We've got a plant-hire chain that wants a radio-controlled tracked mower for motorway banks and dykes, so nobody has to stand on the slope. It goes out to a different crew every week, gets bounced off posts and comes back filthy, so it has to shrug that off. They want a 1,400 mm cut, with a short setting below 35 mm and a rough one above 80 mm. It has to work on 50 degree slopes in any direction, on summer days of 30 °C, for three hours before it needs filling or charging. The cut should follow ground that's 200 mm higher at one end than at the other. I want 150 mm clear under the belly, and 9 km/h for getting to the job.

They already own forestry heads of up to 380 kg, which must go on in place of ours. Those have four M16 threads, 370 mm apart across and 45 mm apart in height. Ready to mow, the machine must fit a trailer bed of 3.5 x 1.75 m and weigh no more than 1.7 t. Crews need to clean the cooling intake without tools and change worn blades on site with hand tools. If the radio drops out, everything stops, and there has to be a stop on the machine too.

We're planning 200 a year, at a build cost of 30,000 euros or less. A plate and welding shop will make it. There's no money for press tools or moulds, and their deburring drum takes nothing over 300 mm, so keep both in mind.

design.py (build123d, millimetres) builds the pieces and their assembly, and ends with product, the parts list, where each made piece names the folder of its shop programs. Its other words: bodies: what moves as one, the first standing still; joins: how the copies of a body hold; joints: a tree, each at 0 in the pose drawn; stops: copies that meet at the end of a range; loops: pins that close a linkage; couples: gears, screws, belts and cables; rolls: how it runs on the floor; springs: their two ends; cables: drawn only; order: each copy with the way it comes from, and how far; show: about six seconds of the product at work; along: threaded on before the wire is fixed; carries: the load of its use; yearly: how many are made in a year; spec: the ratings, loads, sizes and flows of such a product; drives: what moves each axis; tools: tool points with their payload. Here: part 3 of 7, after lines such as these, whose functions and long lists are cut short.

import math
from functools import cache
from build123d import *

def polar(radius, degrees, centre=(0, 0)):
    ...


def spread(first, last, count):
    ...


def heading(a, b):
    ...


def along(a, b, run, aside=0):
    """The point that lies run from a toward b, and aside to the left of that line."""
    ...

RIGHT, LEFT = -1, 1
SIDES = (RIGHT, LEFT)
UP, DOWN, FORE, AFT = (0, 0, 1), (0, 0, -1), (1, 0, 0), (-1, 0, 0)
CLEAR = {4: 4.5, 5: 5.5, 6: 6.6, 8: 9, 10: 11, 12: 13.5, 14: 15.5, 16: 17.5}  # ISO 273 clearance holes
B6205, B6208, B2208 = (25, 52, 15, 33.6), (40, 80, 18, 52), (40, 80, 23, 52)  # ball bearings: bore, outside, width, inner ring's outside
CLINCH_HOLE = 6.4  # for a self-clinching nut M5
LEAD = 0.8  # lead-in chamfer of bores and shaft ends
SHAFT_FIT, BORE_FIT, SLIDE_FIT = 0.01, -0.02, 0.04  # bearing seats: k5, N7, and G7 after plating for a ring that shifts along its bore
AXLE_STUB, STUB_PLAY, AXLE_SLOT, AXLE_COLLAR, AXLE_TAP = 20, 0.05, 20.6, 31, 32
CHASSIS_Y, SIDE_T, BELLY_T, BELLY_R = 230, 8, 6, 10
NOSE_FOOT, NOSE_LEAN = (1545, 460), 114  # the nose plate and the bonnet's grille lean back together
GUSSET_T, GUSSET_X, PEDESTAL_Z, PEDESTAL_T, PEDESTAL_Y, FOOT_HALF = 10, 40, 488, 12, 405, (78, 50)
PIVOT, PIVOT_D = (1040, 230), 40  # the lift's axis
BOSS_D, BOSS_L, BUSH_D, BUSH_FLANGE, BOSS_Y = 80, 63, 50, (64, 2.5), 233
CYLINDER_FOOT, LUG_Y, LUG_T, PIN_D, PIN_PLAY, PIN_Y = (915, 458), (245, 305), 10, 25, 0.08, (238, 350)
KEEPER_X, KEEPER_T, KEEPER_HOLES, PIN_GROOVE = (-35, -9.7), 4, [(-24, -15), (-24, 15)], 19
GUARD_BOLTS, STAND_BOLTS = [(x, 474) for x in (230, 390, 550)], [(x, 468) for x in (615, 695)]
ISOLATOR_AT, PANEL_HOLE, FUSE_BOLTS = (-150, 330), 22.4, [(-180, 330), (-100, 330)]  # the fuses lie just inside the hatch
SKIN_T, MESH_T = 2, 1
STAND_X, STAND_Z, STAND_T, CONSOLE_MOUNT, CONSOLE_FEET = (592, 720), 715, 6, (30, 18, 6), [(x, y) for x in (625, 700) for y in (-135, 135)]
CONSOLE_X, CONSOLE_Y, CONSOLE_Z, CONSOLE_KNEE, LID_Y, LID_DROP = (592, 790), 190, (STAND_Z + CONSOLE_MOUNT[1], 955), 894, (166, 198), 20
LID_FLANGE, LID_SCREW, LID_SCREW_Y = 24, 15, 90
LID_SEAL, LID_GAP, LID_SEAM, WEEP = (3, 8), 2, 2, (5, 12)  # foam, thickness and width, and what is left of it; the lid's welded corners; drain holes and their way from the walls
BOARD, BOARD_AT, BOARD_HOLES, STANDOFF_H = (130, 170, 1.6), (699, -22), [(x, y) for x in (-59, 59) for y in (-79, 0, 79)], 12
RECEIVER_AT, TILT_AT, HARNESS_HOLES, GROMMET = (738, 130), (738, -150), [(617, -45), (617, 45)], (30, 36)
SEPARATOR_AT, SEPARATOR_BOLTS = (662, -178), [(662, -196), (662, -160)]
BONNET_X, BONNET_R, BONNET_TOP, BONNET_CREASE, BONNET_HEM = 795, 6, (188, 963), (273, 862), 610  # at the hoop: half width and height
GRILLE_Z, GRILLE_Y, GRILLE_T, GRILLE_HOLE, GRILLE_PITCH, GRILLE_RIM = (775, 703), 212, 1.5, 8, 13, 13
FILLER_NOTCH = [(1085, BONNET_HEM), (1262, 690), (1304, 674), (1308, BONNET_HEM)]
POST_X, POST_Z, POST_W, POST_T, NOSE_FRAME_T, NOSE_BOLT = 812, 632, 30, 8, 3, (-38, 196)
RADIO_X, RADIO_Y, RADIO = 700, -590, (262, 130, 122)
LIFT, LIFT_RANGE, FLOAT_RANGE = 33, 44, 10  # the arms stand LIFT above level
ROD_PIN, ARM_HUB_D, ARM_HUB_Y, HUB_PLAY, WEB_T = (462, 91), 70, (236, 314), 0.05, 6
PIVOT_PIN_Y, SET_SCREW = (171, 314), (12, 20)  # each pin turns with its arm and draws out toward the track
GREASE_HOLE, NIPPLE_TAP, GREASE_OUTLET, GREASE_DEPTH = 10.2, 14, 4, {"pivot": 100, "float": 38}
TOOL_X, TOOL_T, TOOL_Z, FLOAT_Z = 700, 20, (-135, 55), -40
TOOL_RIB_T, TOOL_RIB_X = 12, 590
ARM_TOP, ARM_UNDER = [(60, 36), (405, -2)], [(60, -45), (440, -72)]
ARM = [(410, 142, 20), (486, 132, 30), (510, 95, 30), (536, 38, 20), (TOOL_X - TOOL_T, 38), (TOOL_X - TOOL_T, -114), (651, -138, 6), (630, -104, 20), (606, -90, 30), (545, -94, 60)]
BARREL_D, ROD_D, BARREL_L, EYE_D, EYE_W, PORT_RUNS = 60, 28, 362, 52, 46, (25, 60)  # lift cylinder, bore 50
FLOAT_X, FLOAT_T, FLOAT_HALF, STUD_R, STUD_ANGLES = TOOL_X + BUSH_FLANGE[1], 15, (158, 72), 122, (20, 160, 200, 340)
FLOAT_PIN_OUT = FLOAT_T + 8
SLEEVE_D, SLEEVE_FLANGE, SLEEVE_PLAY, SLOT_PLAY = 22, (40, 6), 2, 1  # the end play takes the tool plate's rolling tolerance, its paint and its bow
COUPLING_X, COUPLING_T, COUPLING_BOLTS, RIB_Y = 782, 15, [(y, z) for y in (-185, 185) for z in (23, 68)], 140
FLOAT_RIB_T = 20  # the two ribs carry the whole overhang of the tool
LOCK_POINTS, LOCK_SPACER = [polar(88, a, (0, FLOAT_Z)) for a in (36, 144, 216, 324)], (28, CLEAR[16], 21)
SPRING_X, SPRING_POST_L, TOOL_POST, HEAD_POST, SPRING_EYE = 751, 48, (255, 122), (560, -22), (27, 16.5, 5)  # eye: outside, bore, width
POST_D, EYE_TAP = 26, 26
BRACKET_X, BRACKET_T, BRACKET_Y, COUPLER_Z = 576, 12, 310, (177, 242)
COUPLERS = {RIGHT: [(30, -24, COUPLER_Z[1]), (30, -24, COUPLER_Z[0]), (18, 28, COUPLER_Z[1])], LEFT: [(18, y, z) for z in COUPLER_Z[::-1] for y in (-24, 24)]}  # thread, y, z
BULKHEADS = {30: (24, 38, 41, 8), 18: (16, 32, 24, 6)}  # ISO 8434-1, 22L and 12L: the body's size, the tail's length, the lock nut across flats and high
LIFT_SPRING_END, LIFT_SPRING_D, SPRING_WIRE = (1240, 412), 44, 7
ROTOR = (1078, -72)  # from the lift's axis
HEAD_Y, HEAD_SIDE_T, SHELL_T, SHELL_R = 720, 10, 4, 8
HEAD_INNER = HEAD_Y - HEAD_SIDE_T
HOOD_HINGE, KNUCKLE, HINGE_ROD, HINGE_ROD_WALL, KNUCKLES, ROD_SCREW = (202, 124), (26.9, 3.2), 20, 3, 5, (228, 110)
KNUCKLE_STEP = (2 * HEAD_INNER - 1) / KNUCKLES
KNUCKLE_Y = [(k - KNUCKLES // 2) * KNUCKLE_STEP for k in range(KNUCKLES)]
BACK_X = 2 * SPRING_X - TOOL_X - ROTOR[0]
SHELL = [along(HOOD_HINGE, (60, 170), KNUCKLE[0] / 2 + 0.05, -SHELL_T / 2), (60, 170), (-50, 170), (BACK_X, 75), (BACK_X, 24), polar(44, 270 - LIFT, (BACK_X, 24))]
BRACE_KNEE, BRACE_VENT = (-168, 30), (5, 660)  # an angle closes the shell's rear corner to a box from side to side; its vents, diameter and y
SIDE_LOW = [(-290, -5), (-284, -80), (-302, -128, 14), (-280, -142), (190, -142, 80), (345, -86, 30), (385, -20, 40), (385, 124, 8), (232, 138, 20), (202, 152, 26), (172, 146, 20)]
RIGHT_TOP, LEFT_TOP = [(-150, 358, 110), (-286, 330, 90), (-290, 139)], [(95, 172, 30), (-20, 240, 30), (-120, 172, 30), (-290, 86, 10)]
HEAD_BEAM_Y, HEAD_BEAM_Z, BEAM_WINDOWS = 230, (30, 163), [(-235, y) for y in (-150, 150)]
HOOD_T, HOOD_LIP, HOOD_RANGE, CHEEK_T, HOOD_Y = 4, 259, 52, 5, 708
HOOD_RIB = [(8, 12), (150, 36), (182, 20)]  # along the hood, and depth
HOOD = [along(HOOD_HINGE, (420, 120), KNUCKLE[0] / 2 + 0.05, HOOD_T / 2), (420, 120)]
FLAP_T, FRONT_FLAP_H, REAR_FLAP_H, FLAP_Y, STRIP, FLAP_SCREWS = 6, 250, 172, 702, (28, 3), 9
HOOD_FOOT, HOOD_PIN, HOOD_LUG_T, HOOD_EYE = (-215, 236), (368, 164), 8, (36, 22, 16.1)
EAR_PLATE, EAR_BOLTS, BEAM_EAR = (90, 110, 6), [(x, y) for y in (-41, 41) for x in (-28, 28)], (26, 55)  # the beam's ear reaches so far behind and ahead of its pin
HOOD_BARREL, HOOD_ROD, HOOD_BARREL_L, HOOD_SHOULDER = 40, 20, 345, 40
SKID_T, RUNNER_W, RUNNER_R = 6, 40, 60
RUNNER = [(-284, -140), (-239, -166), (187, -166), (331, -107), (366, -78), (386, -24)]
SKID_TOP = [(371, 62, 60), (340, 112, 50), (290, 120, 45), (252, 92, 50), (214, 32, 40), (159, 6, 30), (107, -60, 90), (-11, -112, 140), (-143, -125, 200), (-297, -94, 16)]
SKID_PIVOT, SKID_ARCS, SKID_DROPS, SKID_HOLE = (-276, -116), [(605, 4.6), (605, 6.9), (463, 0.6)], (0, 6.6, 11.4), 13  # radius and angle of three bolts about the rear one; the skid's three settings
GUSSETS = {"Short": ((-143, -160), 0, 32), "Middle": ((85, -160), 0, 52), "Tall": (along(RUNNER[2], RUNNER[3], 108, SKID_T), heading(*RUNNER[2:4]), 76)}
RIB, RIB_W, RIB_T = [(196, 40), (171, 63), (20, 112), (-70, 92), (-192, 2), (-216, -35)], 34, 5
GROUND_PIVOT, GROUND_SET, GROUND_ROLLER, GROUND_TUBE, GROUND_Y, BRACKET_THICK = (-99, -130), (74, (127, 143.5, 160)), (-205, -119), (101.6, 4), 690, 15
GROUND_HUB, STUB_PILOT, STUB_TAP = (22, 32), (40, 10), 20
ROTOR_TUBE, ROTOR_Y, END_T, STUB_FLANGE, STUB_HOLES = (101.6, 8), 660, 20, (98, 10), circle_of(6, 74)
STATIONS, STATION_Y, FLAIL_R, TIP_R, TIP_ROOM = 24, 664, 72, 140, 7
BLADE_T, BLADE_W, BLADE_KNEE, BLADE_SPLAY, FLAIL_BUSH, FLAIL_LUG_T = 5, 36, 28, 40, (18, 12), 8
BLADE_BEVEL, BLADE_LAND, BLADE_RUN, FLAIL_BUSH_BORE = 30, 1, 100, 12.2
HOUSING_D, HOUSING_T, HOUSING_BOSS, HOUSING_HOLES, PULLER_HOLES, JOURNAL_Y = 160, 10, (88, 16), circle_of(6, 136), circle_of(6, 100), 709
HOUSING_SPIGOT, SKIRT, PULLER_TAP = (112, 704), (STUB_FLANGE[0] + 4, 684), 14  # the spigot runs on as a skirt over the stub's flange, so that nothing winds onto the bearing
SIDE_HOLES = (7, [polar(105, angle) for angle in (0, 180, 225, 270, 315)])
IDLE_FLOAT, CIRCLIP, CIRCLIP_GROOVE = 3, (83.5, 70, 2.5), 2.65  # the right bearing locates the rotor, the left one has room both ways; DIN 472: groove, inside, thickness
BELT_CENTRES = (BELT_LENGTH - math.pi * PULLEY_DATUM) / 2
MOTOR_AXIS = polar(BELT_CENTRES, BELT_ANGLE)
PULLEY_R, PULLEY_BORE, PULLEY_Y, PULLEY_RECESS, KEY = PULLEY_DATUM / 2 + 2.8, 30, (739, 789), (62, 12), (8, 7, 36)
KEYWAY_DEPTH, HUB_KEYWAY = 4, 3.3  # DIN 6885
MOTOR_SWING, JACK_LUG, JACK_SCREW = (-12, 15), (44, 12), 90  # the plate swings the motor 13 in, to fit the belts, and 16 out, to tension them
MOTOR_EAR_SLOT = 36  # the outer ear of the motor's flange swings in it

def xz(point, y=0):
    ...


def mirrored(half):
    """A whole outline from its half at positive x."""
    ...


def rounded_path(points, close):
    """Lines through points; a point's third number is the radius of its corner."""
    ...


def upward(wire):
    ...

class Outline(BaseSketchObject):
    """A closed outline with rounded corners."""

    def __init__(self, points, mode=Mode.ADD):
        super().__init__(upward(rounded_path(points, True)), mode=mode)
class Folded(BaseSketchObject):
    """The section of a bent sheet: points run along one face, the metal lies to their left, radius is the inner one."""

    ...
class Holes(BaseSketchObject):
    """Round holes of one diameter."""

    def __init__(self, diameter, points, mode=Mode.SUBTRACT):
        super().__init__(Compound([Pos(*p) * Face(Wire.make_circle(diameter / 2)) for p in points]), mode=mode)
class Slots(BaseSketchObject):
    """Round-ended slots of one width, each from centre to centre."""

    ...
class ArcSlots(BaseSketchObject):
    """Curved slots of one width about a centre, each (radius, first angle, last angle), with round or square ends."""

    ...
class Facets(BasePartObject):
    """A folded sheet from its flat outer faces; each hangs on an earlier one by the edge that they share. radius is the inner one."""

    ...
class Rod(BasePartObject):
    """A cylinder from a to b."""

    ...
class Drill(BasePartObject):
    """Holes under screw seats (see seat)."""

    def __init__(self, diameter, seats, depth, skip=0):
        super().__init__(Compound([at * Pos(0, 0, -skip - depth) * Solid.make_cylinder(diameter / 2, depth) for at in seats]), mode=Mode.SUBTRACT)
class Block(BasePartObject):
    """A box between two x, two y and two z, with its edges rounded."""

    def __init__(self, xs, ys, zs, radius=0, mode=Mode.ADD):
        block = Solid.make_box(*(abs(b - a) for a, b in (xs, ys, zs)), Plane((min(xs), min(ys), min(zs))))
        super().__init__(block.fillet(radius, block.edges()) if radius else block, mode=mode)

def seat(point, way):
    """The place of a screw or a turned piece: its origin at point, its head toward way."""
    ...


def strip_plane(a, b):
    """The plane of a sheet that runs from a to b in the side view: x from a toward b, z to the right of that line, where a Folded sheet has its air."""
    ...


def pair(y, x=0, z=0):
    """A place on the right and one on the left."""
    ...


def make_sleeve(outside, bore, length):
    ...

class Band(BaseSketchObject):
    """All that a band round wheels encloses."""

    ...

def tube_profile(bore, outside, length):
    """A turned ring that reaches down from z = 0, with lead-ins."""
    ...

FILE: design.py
def make_console_stand():
    half = CHASSIS_Y + STAND_T
    with BuildPart() as stand:
        with BuildSketch(Plane.YZ.offset(STAND_X[0])):
            Folded(mirrored([(half, STAND_BOLTS[0][1] - 18), (half, STAND_Z)]), STAND_T, 6)
        extrude(amount=STAND_X[1] - STAND_X[0])
        with BuildSketch(Plane.XZ):
            Outline([(x, z, 10) for x, z in ((STAND_X[0] + 20, 510), (STAND_X[1] - 14, 510), (STAND_X[1] - 14, 682), (STAND_X[0] + 20, 682))])
        extrude(amount=half, both=True, mode=Mode.SUBTRACT)
        Drill(CLEAR[8], STAND_SEATS + SEPARATOR_SEATS, STAND_T)
        Drill(CONSOLE_MOUNT[2], [Pos(*p, STAND_Z) for p in CONSOLE_FEET], STAND_T)
        Drill(GROMMET[1], [Pos(*p, STAND_Z) for p in HARNESS_HOLES], STAND_T)
    return stand.part


def make_water_separator():
    x, y, top = *SEPARATOR_AT, STAND_Z - STAND_T
    with BuildPart() as separator:
        Block((x - 32, x + 32), (y - 32, y + 32), (top - 42, top), 5)
        Rod(20, (x - 48, y, top - 24), (x + 48, y, top - 24), 2)
        Rod(78, (x, y, top - 95), (x, y, top - 36), 6)
        Rod(56, (x, y, top - 128), (x, y, top - 85), 8)
        Drill(8, SEPARATOR_SEATS, 16, STAND_T)
    return separator.part


def on_slope(z, lift=0):
    """The point at that height on the console's back, which slopes at 45 degrees, or on a sheet that lies on it."""
    return CONSOLE_X[0] + z - CONSOLE_KNEE - lift * math.sqrt(2), z


def on_bevel(y, depth=0):
    """The height of the lid's bevel at y, or of what lies depth under it."""
    run = LID_Y[1] - LID_Y[0]
    return CONSOLE_Z[1] - ((y - LID_Y[0]) * LID_DROP + depth * math.hypot(run, LID_DROP)) / run


def make_console_tub():
    (x0, x1), low, high = CONSOLE_X, CONSOLE_Z[0], on_bevel(CONSOLE_Y, SKIN_T + LID_GAP)
    wall = [(x0, low), (x1, low), (x1, high), on_slope(high), (x0, CONSOLE_KNEE)]
    with BuildPart() as tub:
        Facets([[(x0, -CONSOLE_Y, low), (x1, -CONSOLE_Y, low), (x1, CONSOLE_Y, low), (x0, CONSOLE_Y, low)], *[[xz(p, side * CONSOLE_Y) for p in wall] for side in SIDES]], SKIN_T, SKIN_T)
        Drill(CLEAR[6], CONSOLE_BOLTS, SKIN_T)
        Drill(CLEAR[4], [on_floor(at.position.X, at.position.Y) for at in STANDOFF_AT], SKIN_T)
        Drill(CLINCH_HOLE, MODULE_SCREWS, 10)
        Drill(GROMMET[1], [on_floor(*p) for p in HARNESS_HOLES], SKIN_T)
        Drill(WEEP[0], [on_floor(x0 + WEEP[1], side * (CONSOLE_Y - WEEP[1])) for side in SIDES], SKIN_T)
    return tub.part


def make_console_back():
    knee = on_slope(CONSOLE_KNEE)
    with BuildPart() as wall:
        with BuildSketch(Plane.XZ):
            Folded([polar(LID_FLANGE, 45, knee), knee, (knee[0], CONSOLE_Z[0] + 2 * SKIN_T)], SKIN_T, SKIN_T)
        extrude(amount=CONSOLE_Y - SKIN_T, both=True)
        Drill(CLINCH_HOLE, LID_SEATS, 3 * SKIN_T + LID_GAP)
    return wall.part


def make_console_front():
    """Narrowed under the lid's bevels, with a flange for the lid."""
    half, narrow, x, top = CONSOLE_Y - SKIN_T, LID_Y[0] - 1.2, CONSOLE_X[1], CONSOLE_Z[1] - SKIN_T - LID_GAP
    with BuildPart() as wall:
        Facets([[(x, y, z) for y, z in mirrored([(half, CONSOLE_Z[0] + 2 * SKIN_T), (half, on_bevel(half, SKIN_T + LID_GAP)), (narrow, top)])],
                [(x, -narrow, top), (x, narrow, top), (x - LID_FLANGE, narrow, top), (x - LID_FLANGE, -narrow, top)]], SKIN_T, SKIN_T)
        Drill(CLINCH_HOLE, LID_SEATS, 3 * SKIN_T + LID_GAP)
    return wall.part


def make_console_lid():
    (flat, rim), top, eaves, front = LID_Y, CONSOLE_Z[1], CONSOLE_Z[1] - LID_DROP, CONSOLE_X[1] + SKIN_T
    relief = flat + 6
    ridge, hip, shoulder, foot = (on_slope(z, SKIN_T + LID_GAP) for z in (top, on_bevel(relief), eaves, CONSOLE_KNEE + 3))
    with BuildPart() as lid:
        Facets([[(x, y, top) for y, x in mirrored([(flat - 3, ridge[0]), (flat, ridge[0] + 3), (flat, front)])],
                [xz(p, y) for y, p in mirrored([(flat - 3, ridge), (relief - LID_SEAM, hip), (rim - LID_SEAM, shoulder), (rim - LID_SEAM, foot)])],
                *[[(ridge[0] + 3, y * flat, top), (front, y * flat, top), (front, y * rim, eaves), (shoulder[0] + LID_SEAM, y * rim, eaves), (hip[0] + LID_SEAM, y * relief, hip[1])] for y in SIDES]], SKIN_T, SKIN_T)
        Drill(CLEAR[5], LID_SEATS, SKIN_T)
        Drill(PANEL_HOLE, PANEL_AT[:2], SKIN_T)
        Drill(CLEAR[10], PANEL_AT[2:], SKIN_T)
    return lid.part


def under_lid(depth):
    """All of the console that lies deeper than this under the lid's outer faces."""
    top, low = CONSOLE_Z[1] - depth, CONSOLE_KNEE - 20
    with BuildPart() as room:
        with BuildSketch(Plane.XZ):
            Outline([on_slope(low, SKIN_T + LID_GAP - depth), (CONSOLE_X[1], low), (CONSOLE_X[1], top), on_slope(top, SKIN_T + LID_GAP - depth)])
        extrude(amount=CONSOLE_Y, both=True)
        with BuildSketch(Plane.YZ):
            Outline(mirrored([(LID_Y[1], low), (LID_Y[1], on_bevel(LID_Y[1], depth)), (LID_Y[0] - 20, on_bevel(LID_Y[0] - 20, depth))]))
        extrude(amount=CONSOLE_X[1], mode=Mode.INTERSECT)
    return room.part


def make_lid_seal():
    """Drawn at its free thickness, on the lid's underside."""
    (thick, width), (x0, x1), zs = LID_SEAL, CONSOLE_X, (CONSOLE_KNEE - 20, CONSOLE_Z[1])
    with BuildPart() as seal:
        add(under_lid(SKIN_T))
        add(under_lid(SKIN_T + thick), mode=Mode.SUBTRACT)
        Block((x0 + SKIN_T, x1), (-CONSOLE_Y, CONSOLE_Y), zs, mode=Mode.INTERSECT)
        Block((x0 + LID_FLANGE - 6, x1 - LID_FLANGE), (width - CONSOLE_Y, CONSOLE_Y - width), zs, mode=Mode.SUBTRACT)
        Drill(CLEAR[5], LID_SEATS, 4 * SKIN_T)
    return seal.part


def make_stop_button():
    with BuildPart() as button:
        with BuildSketch(Plane.XZ):
            Outline([(0, -45), (11, -45), (11, 0), (15, 0), (15, 10), (10, 10), (10, 20), (21, 22), (21, 32, 5), (0, 34)])
        revolve(axis=Axis.Z)
    return button.part


def make_key_switch():
    with BuildPart() as switch:
        Rod(22, (0, 0, -45), (0, 0, 2))
        Rod(30, (0, 0, 0), (0, 0, 10), 2)
        Block((-11, 11), (-2.5, 2.5), (8, 38), 2)
    return switch.part


def make_beacon():
    with BuildPart() as beacon:
        with BuildSketch(Plane.XZ):
            Outline([(0, -16), (5, -16), (5, 0), (40, 0), (40, 14), (37, 14), (35, 48, 12), (0, 51)])
        revolve(axis=Axis.Z)
    return beacon.part


def make_aerial():
    with BuildPart() as aerial:
        Rod(10, (0, 0, -16), (0, 0, 68))
        Rod(18, (0, 0, 0), (0, 0, 16), 1)
    return aerial.part


def make_controller_board():
    with BuildPart() as board:
        with BuildSketch():
            Rectangle(*BOARD[:2])
            Holes(4.3, BOARD_HOLES)
        extrude(amount=BOARD[2])
    return board.part


def make_board_spacer():
    with BuildPart() as spacer:
        with BuildSketch():
            RegularPolygon(3.5, 6, major_radius=False)
            Circle(2, mode=Mode.SUBTRACT)
        extrude(amount=STANDOFF_H)
    return spacer.part


def module(size):
    """A potted unit with a keyed plug on top and an ear at each end."""
    with BuildPart() as case:
        Block((-size[0] / 2, size[0] / 2), (-size[1] / 2, size[1] / 2), (0, size[2]), 3)
        Block((-8, 8), (-size[1] / 2 - 14, size[1] / 2 + 14), (0, 3))
        Rod(16, (0, 0, size[2] - 2), (0, 0, size[2] + 16), 1)
        Drill(CLEAR[5], pair(size[1] / 2 + 8, 0, 3), 3)
    return case.part


def make_receiver():
    return module((56, 70, 45))


def make_tilt_sensor():
    return module((50, 36, 22))


def on_nose(z):
    """x of the bonnet's nose at that height."""
    return NOSE_FOOT[0] + (z - NOSE_FOOT[1]) / math.tan(math.radians(NOSE_LEAN))


def bonnet_half(x):
    return BONNET_CREASE[0] + (GRILLE_Y - BONNET_CREASE[0]) * (x - BONNET_X) / (on_nose(GRILLE_Z[1]) - BONNET_X)


def bonnet_corners():
    """The left half: top, crease and hem at the hoop, and the same at the nose, where the bevel stays flat."""
    rear = [Vector(BONNET_X, *BONNET_TOP), Vector(BONNET_X, *BONNET_CREASE), Vector(BONNET_X, BONNET_CREASE[0], BONNET_HEM)]
    crease, hem = (Vector(on_nose(z), bonnet_half(on_nose(z)), z) for z in (GRILLE_Z[1], BONNET_HEM))
    bevel, top = (rear[0] - rear[1]).cross(crease - rear[1]), Vector(on_nose(GRILLE_Z[0]), 0, GRILLE_Z[0])
    return rear, [top + Vector(0, (crease - top).dot(bevel) / bevel.Y, 0), crease, hem]


def make_bonnet():
    """Drawn with its top level."""
    level = BONNET_AT.inverse()
    rear, nose = ([{side: (level * Pos(p.X, side * p.Y, p.Z)).position for side in SIDES} for p in row] for row in bonnet_corners())
    notch = {RIGHT: [], LEFT: [(level * Pos(x, bonnet_half(x), z)).position for x, z in FILLER_NOTCH]}
    with BuildPart() as bonnet:
        Facets([[rear[0][RIGHT], rear[0][LEFT], nose[0][LEFT], nose[0][RIGHT]], *[[rear[0][s], rear[1][s], nose[1][s], nose[0][s]] for s in SIDES],
                *[[rear[1][s], rear[2][s], *notch[s], nose[2][s], nose[1][s]] for s in SIDES]], SKIN_T, BONNET_R)
        Drill(7, [level * at for at in POST_SEATS], SKIN_T)
    return bonnet.part


def nose_outline(inset):
    """The bonnet's front edge in the plane of the nose: up the slope from the nose plate's top, and across."""
    top, crease, hem = (Vector(NOSE_PLANE.to_local_coords(p).X, p.Y) for p in bonnet_corners()[1])
    half = [(hem.X + inset, hem.Y - inset), (crease.X - inset / 3, crease.Y - inset), (top.X - inset, top.Y - inset / 2)]
    return half + [(u, -v) for u, v in reversed(half)]


def make_nose_frame():
    (run, across), rim = NOSE_BOLT, nose_outline(0)
    hem, edge = rim[0]
    with BuildPart() as frame:
        with BuildSketch(NOSE_PLANE):
            Outline(rim)
            for y in SIDES:
                Outline([(hem + 1, y * edge), (run - 14, y * edge, 12), (run - 14, y * (2 * across - edge), 12), (hem + 1, y * (2 * across - edge))])
            Outline([(*p, 5) for p in nose_outline(GRILLE_RIM + 10)], Mode.SUBTRACT)
            Holes(CLEAR[6], [(run, y * across) for y in SIDES])
            Holes(CLINCH_HOLE, grille_screws())
        extrude(amount=NOSE_FRAME_T)
    return frame.part


def grille_screws():
    low, _, high = nose_outline(GRILLE_RIM + 2)[:3]
    return [(p[0], y * share * p[1]) for y in SIDES for p, share in ((low, 0.95), (low, 0.32), (high, 0.9))]


def make_grille():
    edge, field = nose_outline(6), upward(rounded_path(nose_outline(GRILLE_RIM + 13), True))
    rows = [(edge[0][0] + k * GRILLE_PITCH * math.sqrt(3) / 2, (j + k % 2 / 2) * GRILLE_PITCH) for k in range(18) for j in range(-17, 17)]
    with BuildPart() as grille:
        with BuildSketch(NOSE_PLANE.offset(NOSE_FRAME_T)):
            Outline([(*p, 4) for p in edge])
            Holes(GRILLE_HOLE, [p for p in rows if field.is_inside(p) and min(math.dist(p, s) for s in grille_screws()) > 12])
            Holes(CLEAR[5], grille_screws())
        extrude(amount=GRILLE_T)
    return grille.part


def make_bonnet_post():
    with BuildPart() as post:
        with BuildSketch():
            Outline(mirrored([(POST_W / 2, PEDESTAL_Z + PEDESTAL_T - POST_Z), (POST_W / 2, 15, 10)]))
            Holes(6, [(0, 0)])
        extrude(amount=-POST_T)
    return post.part


def make_transmitter():
    """The case, with its two guard rails; z = 0 is its underside."""
    length, width, height = RADIO
    with BuildPart() as case:
        with BuildSketch(Plane.XZ):
            Outline(mirrored([(length / 2 - 6, 0, 16), (length / 2 + 4, height - 28, 14), (length / 2 - 8, height, 8)]))
        extrude(amount=width / 2, both=True)
        fillet([e for e in case.edges() if abs(e.center().Y) > width / 2 - 1], 7)
        with BuildSketch(Plane.XZ):
            for way in SIDES:
                Outline([(way * x, height + z, r) for x, z, r in ((72, -10, 0), (88, 22, 14), (116, 48, 26), (156, 48, 7), (154, 32, 7), (130, 28, 14), (120, -10, 0))])
        extrude(amount=width / 2 - 9, both=True)
        Block((-128, 128), (24 - width / 2, width / 2 - 24), (height, height + 60), mode=Mode.SUBTRACT)
        for side in SIDES:
            Block((-26, 26), (side * (width / 2 - 2), side * width), (30, 58), 1, mode=Mode.SUBTRACT)
            Block((-length, length), (side * (width / 2 - 1.5), side * width), (height - 36, height - 34), mode=Mode.SUBTRACT)  # the seam of its two shells
    return case.part


def make_control_deck():
    """The transmitter's face with two joysticks, switches and stop button; z = 0 is the case's top."""
    with BuildPart() as deck:
        Block((-112, 112), (-39, 39), (0, 4))
        for x in (-78, 78):
            with Locations((x, 0, 4)):
                Cone(24, 8, 18, align=(Align.CENTER, Align.CENTER, Align.MIN))
            Rod(15, (x, 0, 15), (x, 0, 44), 4)
        for x in spread(-36, 36, 5):
            Rod(6, (x, -22, 2), (x, -22, 20), 1)
        Rod(28, (0, 14, 2), (0, 14, 20), 4)
    return deck.part


def make_strap_clip():
    with BuildPart() as clip:
        Block((-17, 17), (-12, 12), (0, 4), 1.5)
        Block((-11, 11), (-2, 6), (0, 8), 1.5)
    return clip.part


# ---------------------------------------------------------------- lift and float

def make_arm_plate():
    with BuildPart() as plate:
        with BuildSketch(Plane.XZ):
            Outline([(-50, -50, 46), (-50, 50, 46), (ARM_TOP[0][0], ARM_TOP[0][1] + 4, 60), (*ARM_TOP[1], 10), *ARM, (*ARM_UNDER[1], 60), (ARM_UNDER[0][0], ARM_UNDER[0][1] - 4)])
            Holes(ARM_HUB_D + 0.4, [(0, 0)])
            Holes(PIN_D, [ROD_PIN])
            Holes(8, [(ROD_PIN[0] + x, ROD_PIN[1] + z) for x, z in KEEPER_HOLES])
        extrude(amount=LUG_T / 2, both=True)
    return plate.part


def make_arm_web():
    half = (LUG_Y[1] - LUG_Y[0] - LUG_T) / 2
    with BuildPart() as web:
        Block((0, 340), (-half, half), (-WEB_T / 2, WEB_T / 2))
    return web.part


def make_arm_hub():
    with BuildPart() as hub:
        with BuildSketch(Plane.XZ):
            Outline(tube_profile(PIVOT_D + HUB_PLAY, ARM_HUB_D, ARM_HUB_Y[1] - ARM_HUB_Y[0]))
        revolve(axis=Axis.Z)
        Drill(SET_SCREW[0], [SET_SEAT], ARM_HUB_D / 2)
    return hub.part


def grease_outlet(end, depth):
    return seat((-PIVOT_D / 2, 0, end - depth + GREASE_OUTLET), AFT)


def grease_way(end, depth):
    """Cuts a nipple's thread into a pin's end, the hole behind it, and a cross hole out to the bush."""
    Drill(12, [Pos(0, 0, end)], NIPPLE_TAP)
    Drill(GREASE_HOLE, [Pos(0, 0, end)], depth)
    Drill(GREASE_OUTLET, [grease_outlet(end, depth)], PIVOT_D / 2)


def make_pivot_pin():
    """z = 0 is the hub's outer face; the nipple's thread also takes a puller."""
    with BuildPart() as pin:
        Rod(PIVOT_D, (0, 0, PIVOT_PIN_Y[0] - PIVOT_PIN_Y[1]), (0, 0, 0), 1)
        grease_way(0, GREASE_DEPTH["pivot"])
        Drill(SET_SCREW[0] + 0.5, [SET_SEAT], SET_SCREW[1])
    return pin.part


def make_tool_plate():
    edge, (post_y, post_z), swing = LUG_Y[1] + LUG_T / 2, TOOL_POST, FLOAT_RANGE - math.degrees(SLOT_PLAY / STUD_R)
    with BuildPart() as plate:
        with BuildSketch(Plane.YZ.offset(TOOL_X)):
            Outline(mirrored([(200, TOOL_Z[0], 20), (edge - 70, -114, 20), (edge, -114), (edge, 38), (post_y + 26, post_z + 24, 20), (post_y - 26, post_z + 24, 20), (212, 0, 12), (158, 0, 12), (150, TOOL_Z[1], 10)]))
            Holes(BOSS_D + 0.4, [(0, FLOAT_Z)])
            ArcSlots(SLEEVE_D + 2 * SLOT_PLAY, (0, FLOAT_Z), [(STUD_R, a - swing, a + swing) for a in STUD_ANGLES])
            Holes(CLEAR[16], LOCK_POINTS)
        extrude(amount=-TOOL_T)
    return plate.part


def make_tool_rib():
    """Lies behind the tool plate from boss to arm, notched for the sleeves' flanges."""
    back, arm, (near, far) = TOOL_X - TOOL_T, LUG_Y[0] - LUG_T / 2, (STUD_R + way * (SLEEVE_FLANGE[0] / 2 + 6) for way in SIDES)
    with BuildPart() as rib:
        with BuildSketch():
            Outline([(back, BOSS_D / 2), (back, near), (back - 10, near, 4), (back - 10, far, 4), (back, far), (back, arm), (TOOL_RIB_X, arm), (TOOL_RIB_X, 110, 30), (TOOL_X - BOSS_L + 3, BOSS_D / 2)])
        extrude(amount=TOOL_RIB_T / 2, both=True)
    return rib.part


def make_spring_post():
    with BuildPart() as post:
        Rod(POST_D, (0, 0, 0), (0, 0, SPRING_POST_L), LEAD)
        Drill(12, [Pos(0, 0, SPRING_POST_L)], EYE_TAP)
    return post.part


def make_cylinder_pin():
    """z = 0 is the face of the outer lug; the keeper lies in the groove."""
    r, groove, (inner, outer) = (PIN_D - PIN_PLAY) / 2, PIN_GROOVE / 2, (y - LUG_Y[1] - LUG_T / 2 for y in PIN_Y)
    with BuildPart() as pin:
        with BuildSketch(Plane.XZ):
            Outline([(0, inner), (r - 1, inner), (r, inner + 1), (r, -0.2), (groove, -0.2), (groove, KEEPER_T + 0.2), (r, KEEPER_T + 0.2), (r, outer - 1), (r - 1, outer), (0, outer)])
        revolve(axis=Axis.Z)
        Drill(12, [Pos(0, 0, outer)], EYE_TAP)
    return pin.part


def make_keeper():
    with BuildPart() as keeper:
        with BuildSketch(Plane.XZ):
            Outline([(KEEPER_X[0], -26, 8), (KEEPER_X[1], -26, 3), (KEEPER_X[1], 26, 3), (KEEPER_X[0], 26, 8)])
            Holes(CLEAR[8], KEEPER_HOLES)
        extrude(amount=KEEPER_T / 2, both=True)
    return keeper.part


def barrel(outside, rod, length, eye, width, pin):
    """A cylinder's barrel along x from its eye, with the ports and the pipe to the rod end."""
    with BuildPart() as tube:
        Rod(eye, (0, -width / 2, 0), (0, width / 2, 0), 1)
        Rod(width - 4, (0, 0, 0), (eye, 0, 0))
        Rod(outside, (eye, 0, 0), (length, 0, 0), 2)
        for x in (*[eye + run for run in PORT_RUNS], length - 30):
            Rod(20, (x, 0, 0), (x, 0, outside / 2 + 18), 1)
        Rod(10, (eye + PORT_RUNS[1], 0, outside / 2 + 9), (length - 30, 0, outside / 2 + 9))
        Rod(rod + 0.2, (eye + 15, 0, 0), (length, 0, 0), mode=Mode.SUBTRACT)
        Rod(pin, (0, -width, 0), (0, width, 0), mode=Mode.SUBTRACT)
    return tube.part

def piston_rod(rod, length, eye, width, pin):
    """A cylinder's rod, back along x from its eye."""
    with BuildPart() as ram:
        Rod(eye, (0, -width / 2, 0), (0, width / 2, 0), 1)
        Rod(rod, (-length, 0, 0), (0, 0, 0))
        Rod(pin, (0, -width, 0), (0, width, 0), mode=Mode.SUBTRACT)
    return ram.part


def make_lift_barrel():
    return barrel(BARREL_D, ROD_D, BARREL_L, EYE_D, EYE_W, PIN_D)


def make_lift_rod():
    return piston_rod(ROD_D, math.dist(CYLINDER_FOOT, ROD_PIN_AT) - EYE_D - 17, EYE_D, EYE_W, PIN_D)


def coils(first, last, diameter):
    """Close-wound coils along x, as the half section that is revolved."""
    count = int((last - first) / (SPRING_WIRE - 0.5))
    return [(x, (diameter - SPRING_WIRE) / 2) for x in spread(first + SPRING_WIRE / 2, last - SPRING_WIRE / 2, count)]


def spring_with_chain(run, kink, end, diameter):
    """A tension spring along x from its eye to run, and its chain on to the eye at end; the eyes lie about y."""
    outside, bore, width = SPRING_EYE
    links = round((math.dist(kink, end) - outside / 2) / 30)
    with BuildPart() as spring:
        with BuildSketch():
            Holes(SPRING_WIRE, coils(43, run, diameter), Mode.ADD)
        revolve(axis=Axis.X)
        Rod(SPRING_WIRE - 0.6, (bore / 2 + 6, 0, 0), (48, 0, (diameter - SPRING_WIRE) / 2 - 1))
        Rod(SPRING_WIRE - 0.6, (run - 5, 0, (diameter - SPRING_WIRE) / 2 - 1), xz(along(kink, end, 2)))
        with BuildSketch(Plane.XZ):
            Holes(outside, [(0, 0), end], Mode.ADD)
            Holes(bore, [(0, 0), end])
        extrude(amount=width / 2, both=True)
        runs = spread(0, math.dist(kink, end) - outside / 2 - 1, links + 1)
        for k, (a, b) in enumerate(zip(runs, runs[1:])):
            with BuildSketch(Plane(Location(strip_plane(kink, end)) * Rot(90 * (links - k), 0, 0))):
                Slots(21, [((a + 6, 0), (b - 6, 0))], Mode.ADD)
                Slots(10, [((a + 6, 0), (b - 6, 0))])
            extrude(amount=2.8, both=True)
    return spring.part


def make_lift_spring():
    run, turn = math.dist(CYLINDER_FOOT, LIFT_SPRING_END), heading(CYLINDER_FOOT, LIFT_SPRING_END)
    end = polar(math.dist(CYLINDER_FOOT, ROD_PIN_AT), heading(CYLINDER_FOOT, ROD_PIN_AT) - turn)
    return spring_with_chain(run - 30, (run, 0), end, LIFT_SPRING_D)


def make_float_spring():
    return spring_with_chain(205, (232, 0), (math.dist(TOOL_POST, HEAD_POST), 0), 40)


def coupler_bracket(side):
    with BuildPart() as bracket:
        with BuildSketch(Plane.YZ):
            Outline([(-side * 70, 38), (side * 5, 38), (side * 56, 130, 20), (side * 56, COUPLER_Z[1] + 30, 14), (-side * 56, COUPLER_Z[1] + 30, 14)])
            for d, y, z in COUPLERS[side]:
                Holes(d + 0.5, [(y, z)])
            Holes(10, [(side * 42, 140)])
        extrude(amount=BRACKET_T)
    return bracket.part


def make_right_bracket():
    return coupler_bracket(RIGHT)


def make_left_bracket():
    return coupler_bracket(LEFT)


def coupler(thread):
    """A quick coupling with the hose's ferrule, along z from its bulkhead thread."""
    d, tail = BULKHEADS[thread][:2]
    with BuildPart() as coupling:
        with BuildSketch(Plane.XZ):
            Outline([(0, -tail), (thread / 2, -tail), (thread / 2, 0), *[(d * r, d * z) for r, z in (
                (0.72, 0), (0.72, 1.6), (0.9, 1.6), (0.9, 2.2), (0.82, 2.3), (0.9, 2.4), (0.9, 3.6), (0.62, 3.8), (0.62, 5.6), (0.42, 5.6), (0.42, 6), (0.66, 6), (0.66, 8), (0, 8))]])
        revolve(axis=Axis.Z)
        for z in (0, 4.4 * d):
            with BuildSketch(Plane.XY.offset(z)):
                RegularPolygon(0.78 * d, 6, major_radius=False)
            extrude(amount=0.8 * d)
    return coupling.part


def make_bulkhead_nut(thread):
    flats, height = BULKHEADS[thread][2:]
    with BuildPart() as nut:
        with BuildSketch():
            RegularPolygon(flats / 2, 6, major_radius=False)
        extrude(amount=height)
        Hole(thread / 2)
    return nut.part


def make_large_coupler():
    return coupler(30)


def make_small_coupler():
    return coupler(18)


def make_eye_bolt():
    """Tightens on its shoulder, so that a spring's eye turns freely."""
    shoulder = SPRING_EYE[2] + 1
    with BuildPart() as bolt:
        with BuildSketch():
            RegularPolygon(10.5, 6, major_radius=False)
        extrude(amount=7)
        Rod(SPRING_EYE[1] - 0.5, (0, 0, 0), (0, 0, -shoulder))
        Rod(12, (0, 0, 0), (0, 0, -shoulder - 18))
    return bolt.part


def make_dust_cap():
    with BuildPart() as cap:
        with BuildSketch(Plane.XZ):
            Outline([(0, 20), (24, 20, 4), (24, -16), (29, -16), (29, -22), (21, -22), (21, 16), (0, 16)])
        revolve(axis=Axis.Z)
        Block((-7, 7), (-7, 7), (18, 36), 2)
        Drill(5, [Pos(0, 0, 36)], 22)
    return cap.part


def make_float_plate():
    with BuildPart() as plate:
        with BuildSketch(Plane.YZ.offset(FLOAT_X)):
            with Locations((0, FLOAT_Z)):
                RectangleRounded(2 * FLOAT_HALF[0], 2 * FLOAT_HALF[1], 25)
            Holes(PIVOT_D + 0.3, [(0, FLOAT_Z)])
            Holes(12, [polar(STUD_R, a, (0, FLOAT_Z)) for a in STUD_ANGLES])
            Holes(16, LOCK_POINTS)
        extrude(amount=FLOAT_T)
    return plate.part


def make_float_pin():
    back = TOOL_X - BOSS_L - SLEEVE_PLAY - FLOAT_X
    with BuildPart() as pin:
        Rod(PIVOT_D, (0, 0, back), (0, 0, FLOAT_PIN_OUT), 1)
        Drill(12, [seat((0, 0, back), DOWN)], AXLE_TAP)
        grease_way(FLOAT_PIN_OUT, GREASE_DEPTH["float"])
    return pin.part


def make_thrust_ring():
    """Lies between the two plates, so that they and not the pin carry the head's overhang."""
    return make_sleeve(SLEEVE_FLANGE[0], SLEEVE_D + 0.5, FLOAT_X - TOOL_X)


def make_float_sleeve():
    r, bore, (flange, thick), length = SLEEVE_D / 2, CLEAR[12] / 2, SLEEVE_FLANGE, FLOAT_X - TOOL_X + TOOL_T + SLEEVE_PLAY
    with BuildPart() as sleeve:
        with BuildSketch(Plane.XZ):
            Outline([(bore, 0), (r - 0.5, 0), (r, 0.5), (r, length), (flange / 2, length), (flange / 2, length + thick - LEAD), (flange / 2 - LEAD, length + thick), (bore, length + thick)])
        revolve(axis=Axis.Z)
    return sleeve.part


def make_lock_spacer():
    return make_sleeve(*LOCK_SPACER)


def make_float_rib():
    x0, x1 = FLOAT_X + FLOAT_T, COUPLING_X - COUPLING_T
    with BuildPart() as rib:
        with BuildSketch(Plane.XZ):
            Outline([(x0, FLOAT_Z - 62), (x0 + 12, FLOAT_Z - 62), (x1 - 12, -20, 20), (x1, 5), (x1, 84), (x1 - 14, 84), (x0, FLOAT_Z + 64)])
        extrude(amount=FLOAT_RIB_T / 2, both=True)
    return rib.part


def make_coupling_plate():
    with BuildPart() as plate:
        with BuildSketch(Plane.YZ.offset(COUPLING_X)):
            Outline(mirrored([(212, -2, 12), (212, 91, 12)]))
            Holes(CLEAR[16], COUPLING_BOLTS)
        extrude(amount=-COUPLING_T)
    return plate.part


# ---------------------------------------------------------------- flail head

def on_belt(run, aside=0):
    """A point on the right side: run from the rotor toward the motor, aside below that line."""
    return along((0, 0), MOTOR_AXIS, run, aside)


def skid_holes(drops):
    return [SKID_PIVOT, *[polar(radius, angle + drop, SKID_PIVOT) for drop in drops for radius, angle in SKID_ARCS]]


def head_side(top, more=()):
    with BuildPart() as side:
        with BuildSketch(Plane.XZ):
            Outline(SIDE_LOW + top)
            Holes(44, [GROUND_PIVOT], Mode.ADD)  # behind the skid
            Holes(HOUSING_SPIGOT[0] + 0.4, [(0, 0)])
            Holes(10, HOUSING_HOLES)
            Holes(*SIDE_HOLES)
            Holes(HINGE_ROD + 0.6, [HOOD_HINGE])
            Holes(SKID_HOLE, [*SKID_BOLTS, GROUND_PIVOT, *[polar(GROUND_SET[0], angle, GROUND_PIVOT) for angle in GROUND_SET[1]]])
            for feature, *sizes in more:
                feature(*sizes)
        extrude(amount=HEAD_SIDE_T / 2, both=True)
    return side.part


def make_right_side():
    pivot, lock, clamp = MOTOR_PLATE_BOLTS
    return head_side(RIGHT_TOP, [
        (Slots, 96, [(on_belt(BELT_CENTRES - 40), on_belt(BELT_CENTRES + 30))]), (Holes, CLEAR[10], [pivot]), (Holes, 8, [ROD_SCREW]), (Holes, 6, GUARD_POSTS),
        *[(ArcSlots, width, pivot, [(math.dist(pivot, p), *[heading(pivot, p) + swing for swing in MOTOR_SWING])]) for width, p in ((CLEAR[10], lock), (CLEAR[10], clamp), (MOTOR_EAR_SLOT, MOTOR_SCREWS[1]))]])


def make_left_side():
    return head_side(LEFT_TOP)


def relieve(plane, run, knuckles):
    """Cuts a sheet's edge back where the other leaf's knuckles turn."""
    with BuildSketch(plane, mode=Mode.PRIVATE) as notches:
        with Locations(*[(run, y) for y in knuckles]):
            Rectangle(6, KNUCKLE_STEP + 1)
    extrude(notches.sketch, amount=-SHELL_T, mode=Mode.SUBTRACT)


def make_shell():
    with BuildPart() as shell:
        with BuildSketch(Plane.XZ):
            Folded(SHELL, SHELL_T, SHELL_R)
        extrude(amount=HEAD_INNER, both=True)
        relieve(strip_plane(*SHELL[:2]), 0, KNUCKLE_Y[::2])
        Drill(CLEAR[6], REAR_FLAP_SEATS, 20)
    return shell.part


def make_shell_brace():
    (x, z), (vent, vent_y), back = BRACE_KNEE, BRACE_VENT, BACK_X + SHELL_T
    slope = math.radians(heading(SHELL[3], SHELL[2]))
    top = SHELL[3][1] + (x - SHELL_T - BACK_X) * math.tan(slope) - SHELL_T / math.cos(slope)
    with BuildPart() as brace:
        with BuildSketch(Plane.XZ):
            Folded([(back, z), BRACE_KNEE, (x, top)], SHELL_T, SHELL_R)
        extrude(amount=HEAD_INNER, both=True)
        Drill(vent, [seat(((back + x) / 2, side * vent_y, z), DOWN) for side in SIDES], SHELL_T)
    return brace.part


def make_knuckle():
    return make_sleeve(KNUCKLE[0], KNUCKLE[0] - 2 * KNUCKLE[1], KNUCKLE_STEP - 1)


def make_hinge_rod():
    with BuildPart() as rod:
        with BuildSketch():
            Circle(HINGE_ROD / 2)
            Circle(HINGE_ROD / 2 - HINGE_ROD_WALL, mode=Mode.SUBTRACT)
        extrude(amount=HEAD_Y, both=True)
    return rod.part


def make_rod_flag():
    with BuildPart() as flag:
        with BuildSketch(Plane.XZ):
            Band([(HOOD_HINGE, 22), (ROD_SCREW, 12)])
            Holes(CLEAR[8], [ROD_SCREW])
        extrude(amount=2, both=True)
    return flag.part


def make_beam_back():
    with BuildPart() as back:
        with BuildSketch(Plane.YZ.offset(BACK_X)):
            Outline(mirrored([(HEAD_BEAM_Y, HEAD_BEAM_Z[0] + 8, 6), (HEAD_BEAM_Y, HEAD_BEAM_Z[1])]))
            Holes(16, [(y, z - ROTOR[1]) for y, z in COUPLING_BOLTS])
        extrude(amount=COUPLING_X - ROTOR[0] - BACK_X)
    return back.part


def beam_toe():
    """Where the underside of the beam's top meets the shell."""
    (x0, z0), (x1, z1), z = SHELL[3], SHELL[2], HEAD_BEAM_Z[1] - SKID_T
    return x0 + (x1 - x0) * (z - z0) / (z1 - z0), z


def make_beam_top():
    with BuildPart() as top:
        with BuildSketch(Plane.XY.offset(HEAD_BEAM_Z[1])):
            Outline([(x, y * HEAD_BEAM_Y) for x, y in ((BACK_X, -1), (beam_toe()[0], -1), (beam_toe()[0], 1), (BACK_X, 1))])
            with Locations(*BEAM_WINDOWS):
                RectangleRounded(52, 90, 6, mode=Mode.SUBTRACT)
        extrude(amount=-SKID_T)
        Drill(CLEAR[8], BEAM_EAR_SEATS, 20)
    return top.part


def make_beam_end():
    with BuildPart() as end:
        with BuildSketch(Plane.XZ):
            toe = along(beam_toe(), SHELL[3], 14)
            Outline([SHELL[3], toe, (toe[0], beam_toe()[1]), (BACK_X, beam_toe()[1])])
        extrude(amount=SKID_T / 2, both=True)
    return end.part


def cylinder_ear(height, behind, ahead):
    """An ear for the hood's cylinder, about its pin."""
    with BuildPart() as ear:
        with BuildSketch(Plane.XZ):
            Outline([(-behind, -height), (ahead, -height), (17, 18, 16), (-17, 18, 16)])
            Holes(16.5, [(0, 0)])
        extrude(amount=HOOD_LUG_T / 2, both=True)
    return ear.part


def make_beam_ear():
    return cylinder_ear(HOOD_FOOT[1] - HEAD_BEAM_Z[1] - EAR_PLATE[2], *BEAM_EAR)


def make_hood_ear():
    return cylinder_ear(HOOD_EAR_H - EAR_PLATE[2], 30, 30)


def make_ear_plate():
    with BuildPart() as plate:
        with BuildSketch():
            RectangleRounded(*EAR_PLATE[:2], 6)
            Holes(CLEAR[8], EAR_BOLTS)
        extrude(amount=EAR_PLATE[2])
    return plate.part


def make_hood():
    with BuildPart() as hood:
        with BuildSketch(Plane.XZ):
            Folded([LIP[1], HOOD[1], HOOD[0]], HOOD_T, SHELL_R)
        extrude(amount=HOOD_Y - CHEEK_T, both=True)
        relieve(strip_plane(*HOOD[::-1]), math.dist(*HOOD), KNUCKLE_Y[1::2])
        Drill(CLEAR[6], FRONT_FLAP_SEATS, 20)
        Drill(CLEAR[8], HOOD_EAR_SEATS, 20)
    return hood.part


def make_hood_rib():
    with BuildPart() as rib:
        with BuildSketch(Plane.XZ):
            Outline([along(*HOOD, HOOD_RIB[0][0], -HOOD_T), *[(*along(*HOOD, run, -HOOD_T - depth), 4) for run, depth in HOOD_RIB], along(*HOOD, HOOD_RIB[-1][0] + 4, -HOOD_T)])
        extrude(amount=3, both=True)
    return rib.part


def make_hood_pin():
    """A shoulder screw, ISO 7379."""
    with BuildPart() as pin:
        Rod(24, (0, 0, 0), (0, 0, 11), 1)
        Rod(15.97, (0, 0, 0), (0, 0, -HOOD_SHOULDER))
        Rod(12, (0, 0, 0), (0, 0, -HOOD_SHOULDER - 18))
        with BuildSketch(Plane.XY.offset(11)):
            RegularPolygon(4, 6, major_radius=False)
        extrude(amount=-6, mode=Mode.SUBTRACT)
    return pin.part


def make_hood_cheek():
    with BuildPart() as cheek:
        with BuildSketch(Plane.XZ):
            Outline([along(*HOOD, 22), (*HOOD[1], SHELL_R + HOOD_T), (*polar(125, HOOD_LIP, HOOD[1]), 25), (345, 5, 40), (250, 92, 10)])
        extrude(amount=CHEEK_T / 2, both=True)
    return cheek.part


def make_hood_barrel():
    return barrel(HOOD_BARREL, HOOD_ROD, HOOD_BARREL_L, *HOOD_EYE)


def make_hood_rod():
    return piston_rod(HOOD_ROD, 330, *HOOD_EYE)


def flap(height, thickness=FLAP_T, top=STRIP[0] / 2):
    """Hangs along x from its row of screws."""
    with BuildPart() as sheet:
        with BuildSketch():
            Outline([(-top, -FLAP_Y), (height - top, -FLAP_Y, 4), (height - top, FLAP_Y, 4), (-top, FLAP_Y)])
            Holes(CLEAR[6], FLAP_HOLES)
        extrude(amount=thickness)
    return sheet.part


def make_front_flap():
    return flap(FRONT_FLAP_H)


def make_rear_flap():
    return flap(REAR_FLAP_H)


def make_flap_strip():
    return flap(*STRIP)


def make_skid_plate():
    with BuildPart() as plate:
        with BuildSketch(Plane.XZ):
            Outline([along(*RUNNER[:2], 0, SKID_T), *[(*mitre(*RUNNER[k - 1:k + 2], SKID_T), RUNNER_R) for k in range(1, len(RUNNER) - 1)], along(RUNNER[-1], RUNNER[-2], 0, -SKID_T), *SKID_TOP])
            Holes(SKID_HOLE, skid_holes(SKID_DROPS))
            Slots(30, [(GROUND_PIVOT, polar(30, 90, GROUND_PIVOT))])  # clears the roller's pivot bolt and its socket
        extrude(amount=SKID_T / 2, both=True)
    return plate.part


def mitre(a, b, c, aside):
    """The corner b of the line a-b-c, moved aside to its left."""
    turn = (heading(b, c) - heading(a, b) + 180) % 360 - 180
    return polar(aside / math.cos(math.radians(turn / 2)), heading(a, b) + turn / 2 + 90, b)


def make_runner():
    with BuildPart() as runner:
        with BuildSketch(Plane.XZ):
            Folded(RUNNER, SKID_T, RUNNER_R)
        extrude(amount=RUNNER_W / 2, both=True)
    return runner.part


def skid_gusset(height):
    with BuildPart() as gusset:
        with BuildSketch(Plane.YZ):
            Outline([(0, 0), (RUNNER_W - SKID_T - 4, 0), (RUNNER_W - SKID_T - 4, 6), (6, height), (0, height)])
        extrude(amount=SKID_T / 2, both=True)
    return gusset.part


def make_short_gusset():
    return skid_gusset(GUSSETS["Short"][2])


def make_middle_gusset():
    return skid_gusset(GUSSETS["Middle"][2])


def make_tall_gusset():
    return skid_gusset(GUSSETS["Tall"][2])


def side_rib(points):
    with BuildPart() as rib:
        with BuildSketch(Plane.XZ):
            Folded(points, RIB_T, SHELL_R)
        extrude(amount=RIB_W / 2, both=True)
    return rib.part


def make_arch_rib():
    return side_rib(RIB)


def make_front_rib():
    return side_rib([*RIB[:2], along(*RIB[1:3], 130)])


def make_rear_rib():
    return side_rib([along(RIB[4], RIB[3], 52), *RIB[4:]])


def make_roller_bracket():
    holes = [GROUND_PIVOT, polar(GROUND_SET[0], GROUND_SET[1][0], GROUND_PIVOT)]
    with BuildPart() as bracket:
        with BuildSketch(Plane.XZ):
            Band([(holes[0], 18), (holes[1], 17), (GROUND_ROLLER, 30)])
            Holes(2 * (TIP_R + TIP_ROOM), [(0, 0)])
            Holes(12, holes)
            Holes(AXLE_STUB + 0.3, [GROUND_ROLLER])
        extrude(amount=BRACKET_THICK / 2, both=True)
    return bracket.part


def make_ground_tube():
    return make_sleeve(GROUND_TUBE[0], GROUND_TUBE[0] - 2 * GROUND_TUBE[1], 2 * (GROUND_Y - GROUND_HUB[0]))


def make_ground_hub():
    """z = 0 is the roller's end."""
    bore, big, spigot, (rim, length) = (B6205[1] + BORE_FIT) / 2, GROUND_TUBE[0] / 2 - 1, GROUND_TUBE[0] / 2 - GROUND_TUBE[1] - 0.2, GROUND_HUB
    with BuildPart() as hub:
        with BuildSketch(Plane.XZ):
            Outline([(bore - 3, -B6205[2]), (bore, -B6205[2]), (bore, -LEAD), (bore + LEAD, 0), (big - 1, 0), (big, -1), (big, -rim), (spigot, -rim), (spigot, 1 - length), (spigot - 1, -length), (bore - 3, -length)])
        revolve(axis=Axis.Z)
    return hub.part


def make_ground_stub():
    """z = 0 is the bearing's outer face."""
    seat_r, stub, bracket = (B6205[0] + SHAFT_FIT) / 2, AXLE_STUB / 2, HEAD_INNER - BRACKET_THICK - GROUND_Y
    end = bracket + BRACKET_THICK - 4
    with BuildPart() as pin:
        with BuildSketch(Plane.XZ):
            Outline([(0, -18), (seat_r - LEAD, -18), (seat_r, LEAD - 18), (seat_r, 0), (AXLE_COLLAR / 2, 0), (AXLE_COLLAR / 2, bracket), (stub, bracket), (stub, end - 0.5), (stub - 0.5, end), (0, end)])
        revolve(axis=Axis.Z)
    return pin.part


def make_rotor_tube():
    return make_sleeve(ROTOR_TUBE[0], ROTOR_TUBE[0] - 2 * ROTOR_TUBE[1], 2 * ROTOR_Y)


def make_rotor_end():
    """z = 0 is the tube's end; the bore centres the stub shaft."""
    big, spigot, bore = ROTOR_TUBE[0] / 2, ROTOR_TUBE[0] / 2 - ROTOR_TUBE[1] - 0.2, STUB_PILOT[0] / 2
    with BuildPart() as end:
        with BuildSketch(Plane.XZ):
            Outline([(bore, -10), (spigot - 1, -10), (spigot, -9), (spigot, 0), (big, 0), (big, END_T - 1), (big - 1, END_T), (bore + LEAD, END_T), (bore, END_T - LEAD)])
        revolve(axis=Axis.Z)
        Drill(10, [Pos(*p, END_T) for p in STUB_HOLES], STUB_TAP)
    return end.part


def stub_shaft(shoulder, *more):
    """z = 0 is the rotor's end; the bearing lies against y = shoulder; more: the (diameter, y) at which a further step ends."""
    seats = [(B2208[0] + SHAFT_FIT, shoulder + B2208[2] - 0.5), *more]
    (flange, thick), base, pilot, deep = STUB_FLANGE, ROTOR_Y + END_T, (STUB_PILOT[0] - 0.04) / 2, STUB_PILOT[1]
    starts = [shoulder, *[y for _, y in seats]]
    steps = [p for (d, y), start in zip(seats, starts) for p in ((d / 2, start - base), (d / 2, y - base - LEAD), (d / 2 - LEAD, y - base))]
    with BuildPart() as stub:
        with BuildSketch(Plane.XZ):
            Outline([(0, -deep), (pilot - LEAD, -deep), (pilot, LEAD - deep), (pilot, 0), (flange / 2, 0), (flange / 2, thick - LEAD), (flange / 2 - LEAD, thick), (25, thick), (25, shoulder - base), *steps, (0, steps[-1][1])])
        revolve(axis=Axis.Z)
        Drill(CLEAR[10], [Pos(*p, thick) for p in STUB_HOLES], thick)
        Drill(12, [Pos(0, 0, steps[-1][1])], AXLE_TAP)
    return stub.part


def make_idle_stub():
    return stub_shaft(JOURNAL_Y - IDLE_FLOAT)


def make_drive_stub():
    with BuildPart() as stub:
        add(stub_shaft(JOURNAL_Y, (PULLEY_BORE - 0.02, PULLEY_Y[1] - PULLEY_RECESS[1] - 1)))
        keyway(KEY_Y - ROTOR_Y - END_T)
    return stub.part


def keyway(z):
    """Cuts a DIN 6885 keyway into the pulley's seat round z."""
    with BuildSketch(Plane.YZ.offset(PULLEY_BORE / 2 - KEYWAY_DEPTH), mode=Mode.PRIVATE) as slot:
        Slots(KEY[0], [((0, z - (KEY[2] - KEY[0]) / 2), (0, z + (KEY[2] - KEY[0]) / 2))], Mode.ADD)
    extrude(slot.sketch, amount=6, mode=Mode.SUBTRACT)


def make_key():
    with BuildPart() as key:
        with BuildSketch(Plane.YZ.offset(PULLEY_BORE / 2 - KEYWAY_DEPTH)):
            SlotOverall(KEY[2], KEY[0], rotation=90)
        extrude(amount=KEY[1])
    return key.part


def make_flail_lug():
    """x points out from the rotor's axis. Each pair is welded on a gauge 0.2 longer than the bush, and its bolt draws it up."""
    with BuildPart() as lug:
        with BuildSketch(Plane.XZ):
            Outline([(40, -27), (FLAIL_R + 16, -15, 14), (FLAIL_R + 16, 15, 14), (40, 27)])
            Holes(ROTOR_TUBE[0], [(0, 0)])
            Holes(12.5, [(FLAIL_R, 0)])
        extrude(amount=FLAIL_LUG_T / 2, both=True)
    return lug.part


def flail_blank():
    """One blade of a Y; x runs out from its bolt, and it splays toward +y."""
    reach = math.sqrt(TIP_R ** 2 - (BLADE_W / 2) ** 2) - FLAIL_R
    with BuildPart() as blade:
        with BuildSketch():
            Folded([(-BLADE_W / 2, 0), (BLADE_KNEE, 0), (reach, (reach - BLADE_KNEE) * math.tan(math.radians(BLADE_SPLAY)))], BLADE_T, 13)
        extrude(amount=BLADE_W / 2, both=True)
        with BuildSketch(Plane.XZ):
            Slots(BLADE_W, [((0, 0), (2 * reach, 0))], Mode.ADD)
            Holes(FLAIL_BUSH[0] + 0.5, [(0, 0)])
        extrude(amount=-reach, mode=Mode.INTERSECT)
    return blade.part


def make_flail():
    """Both edges are bevelled, so that the rotor cuts either way."""
    half, deep = BLADE_W / 2, BLADE_T - BLADE_LAND
    with BuildPart() as blade:
        add(flail_blank())
        with BuildSketch(Plane((BLADE_KNEE, 0, 0), x_dir=UP, z_dir=(*polar(1, BLADE_SPLAY), 0))):
            for side in SIDES:
                Outline([(side * half, -deep), (side * half, 1), (side * (half - (deep + 1) / math.tan(math.radians(BLADE_BEVEL))), 1)])
        extrude(amount=BLADE_RUN, both=True, mode=Mode.SUBTRACT)
    return blade.part


def make_flail_bush():
    return make_sleeve(FLAIL_BUSH[0], FLAIL_BUSH_BORE, FLAIL_BUSH[1])
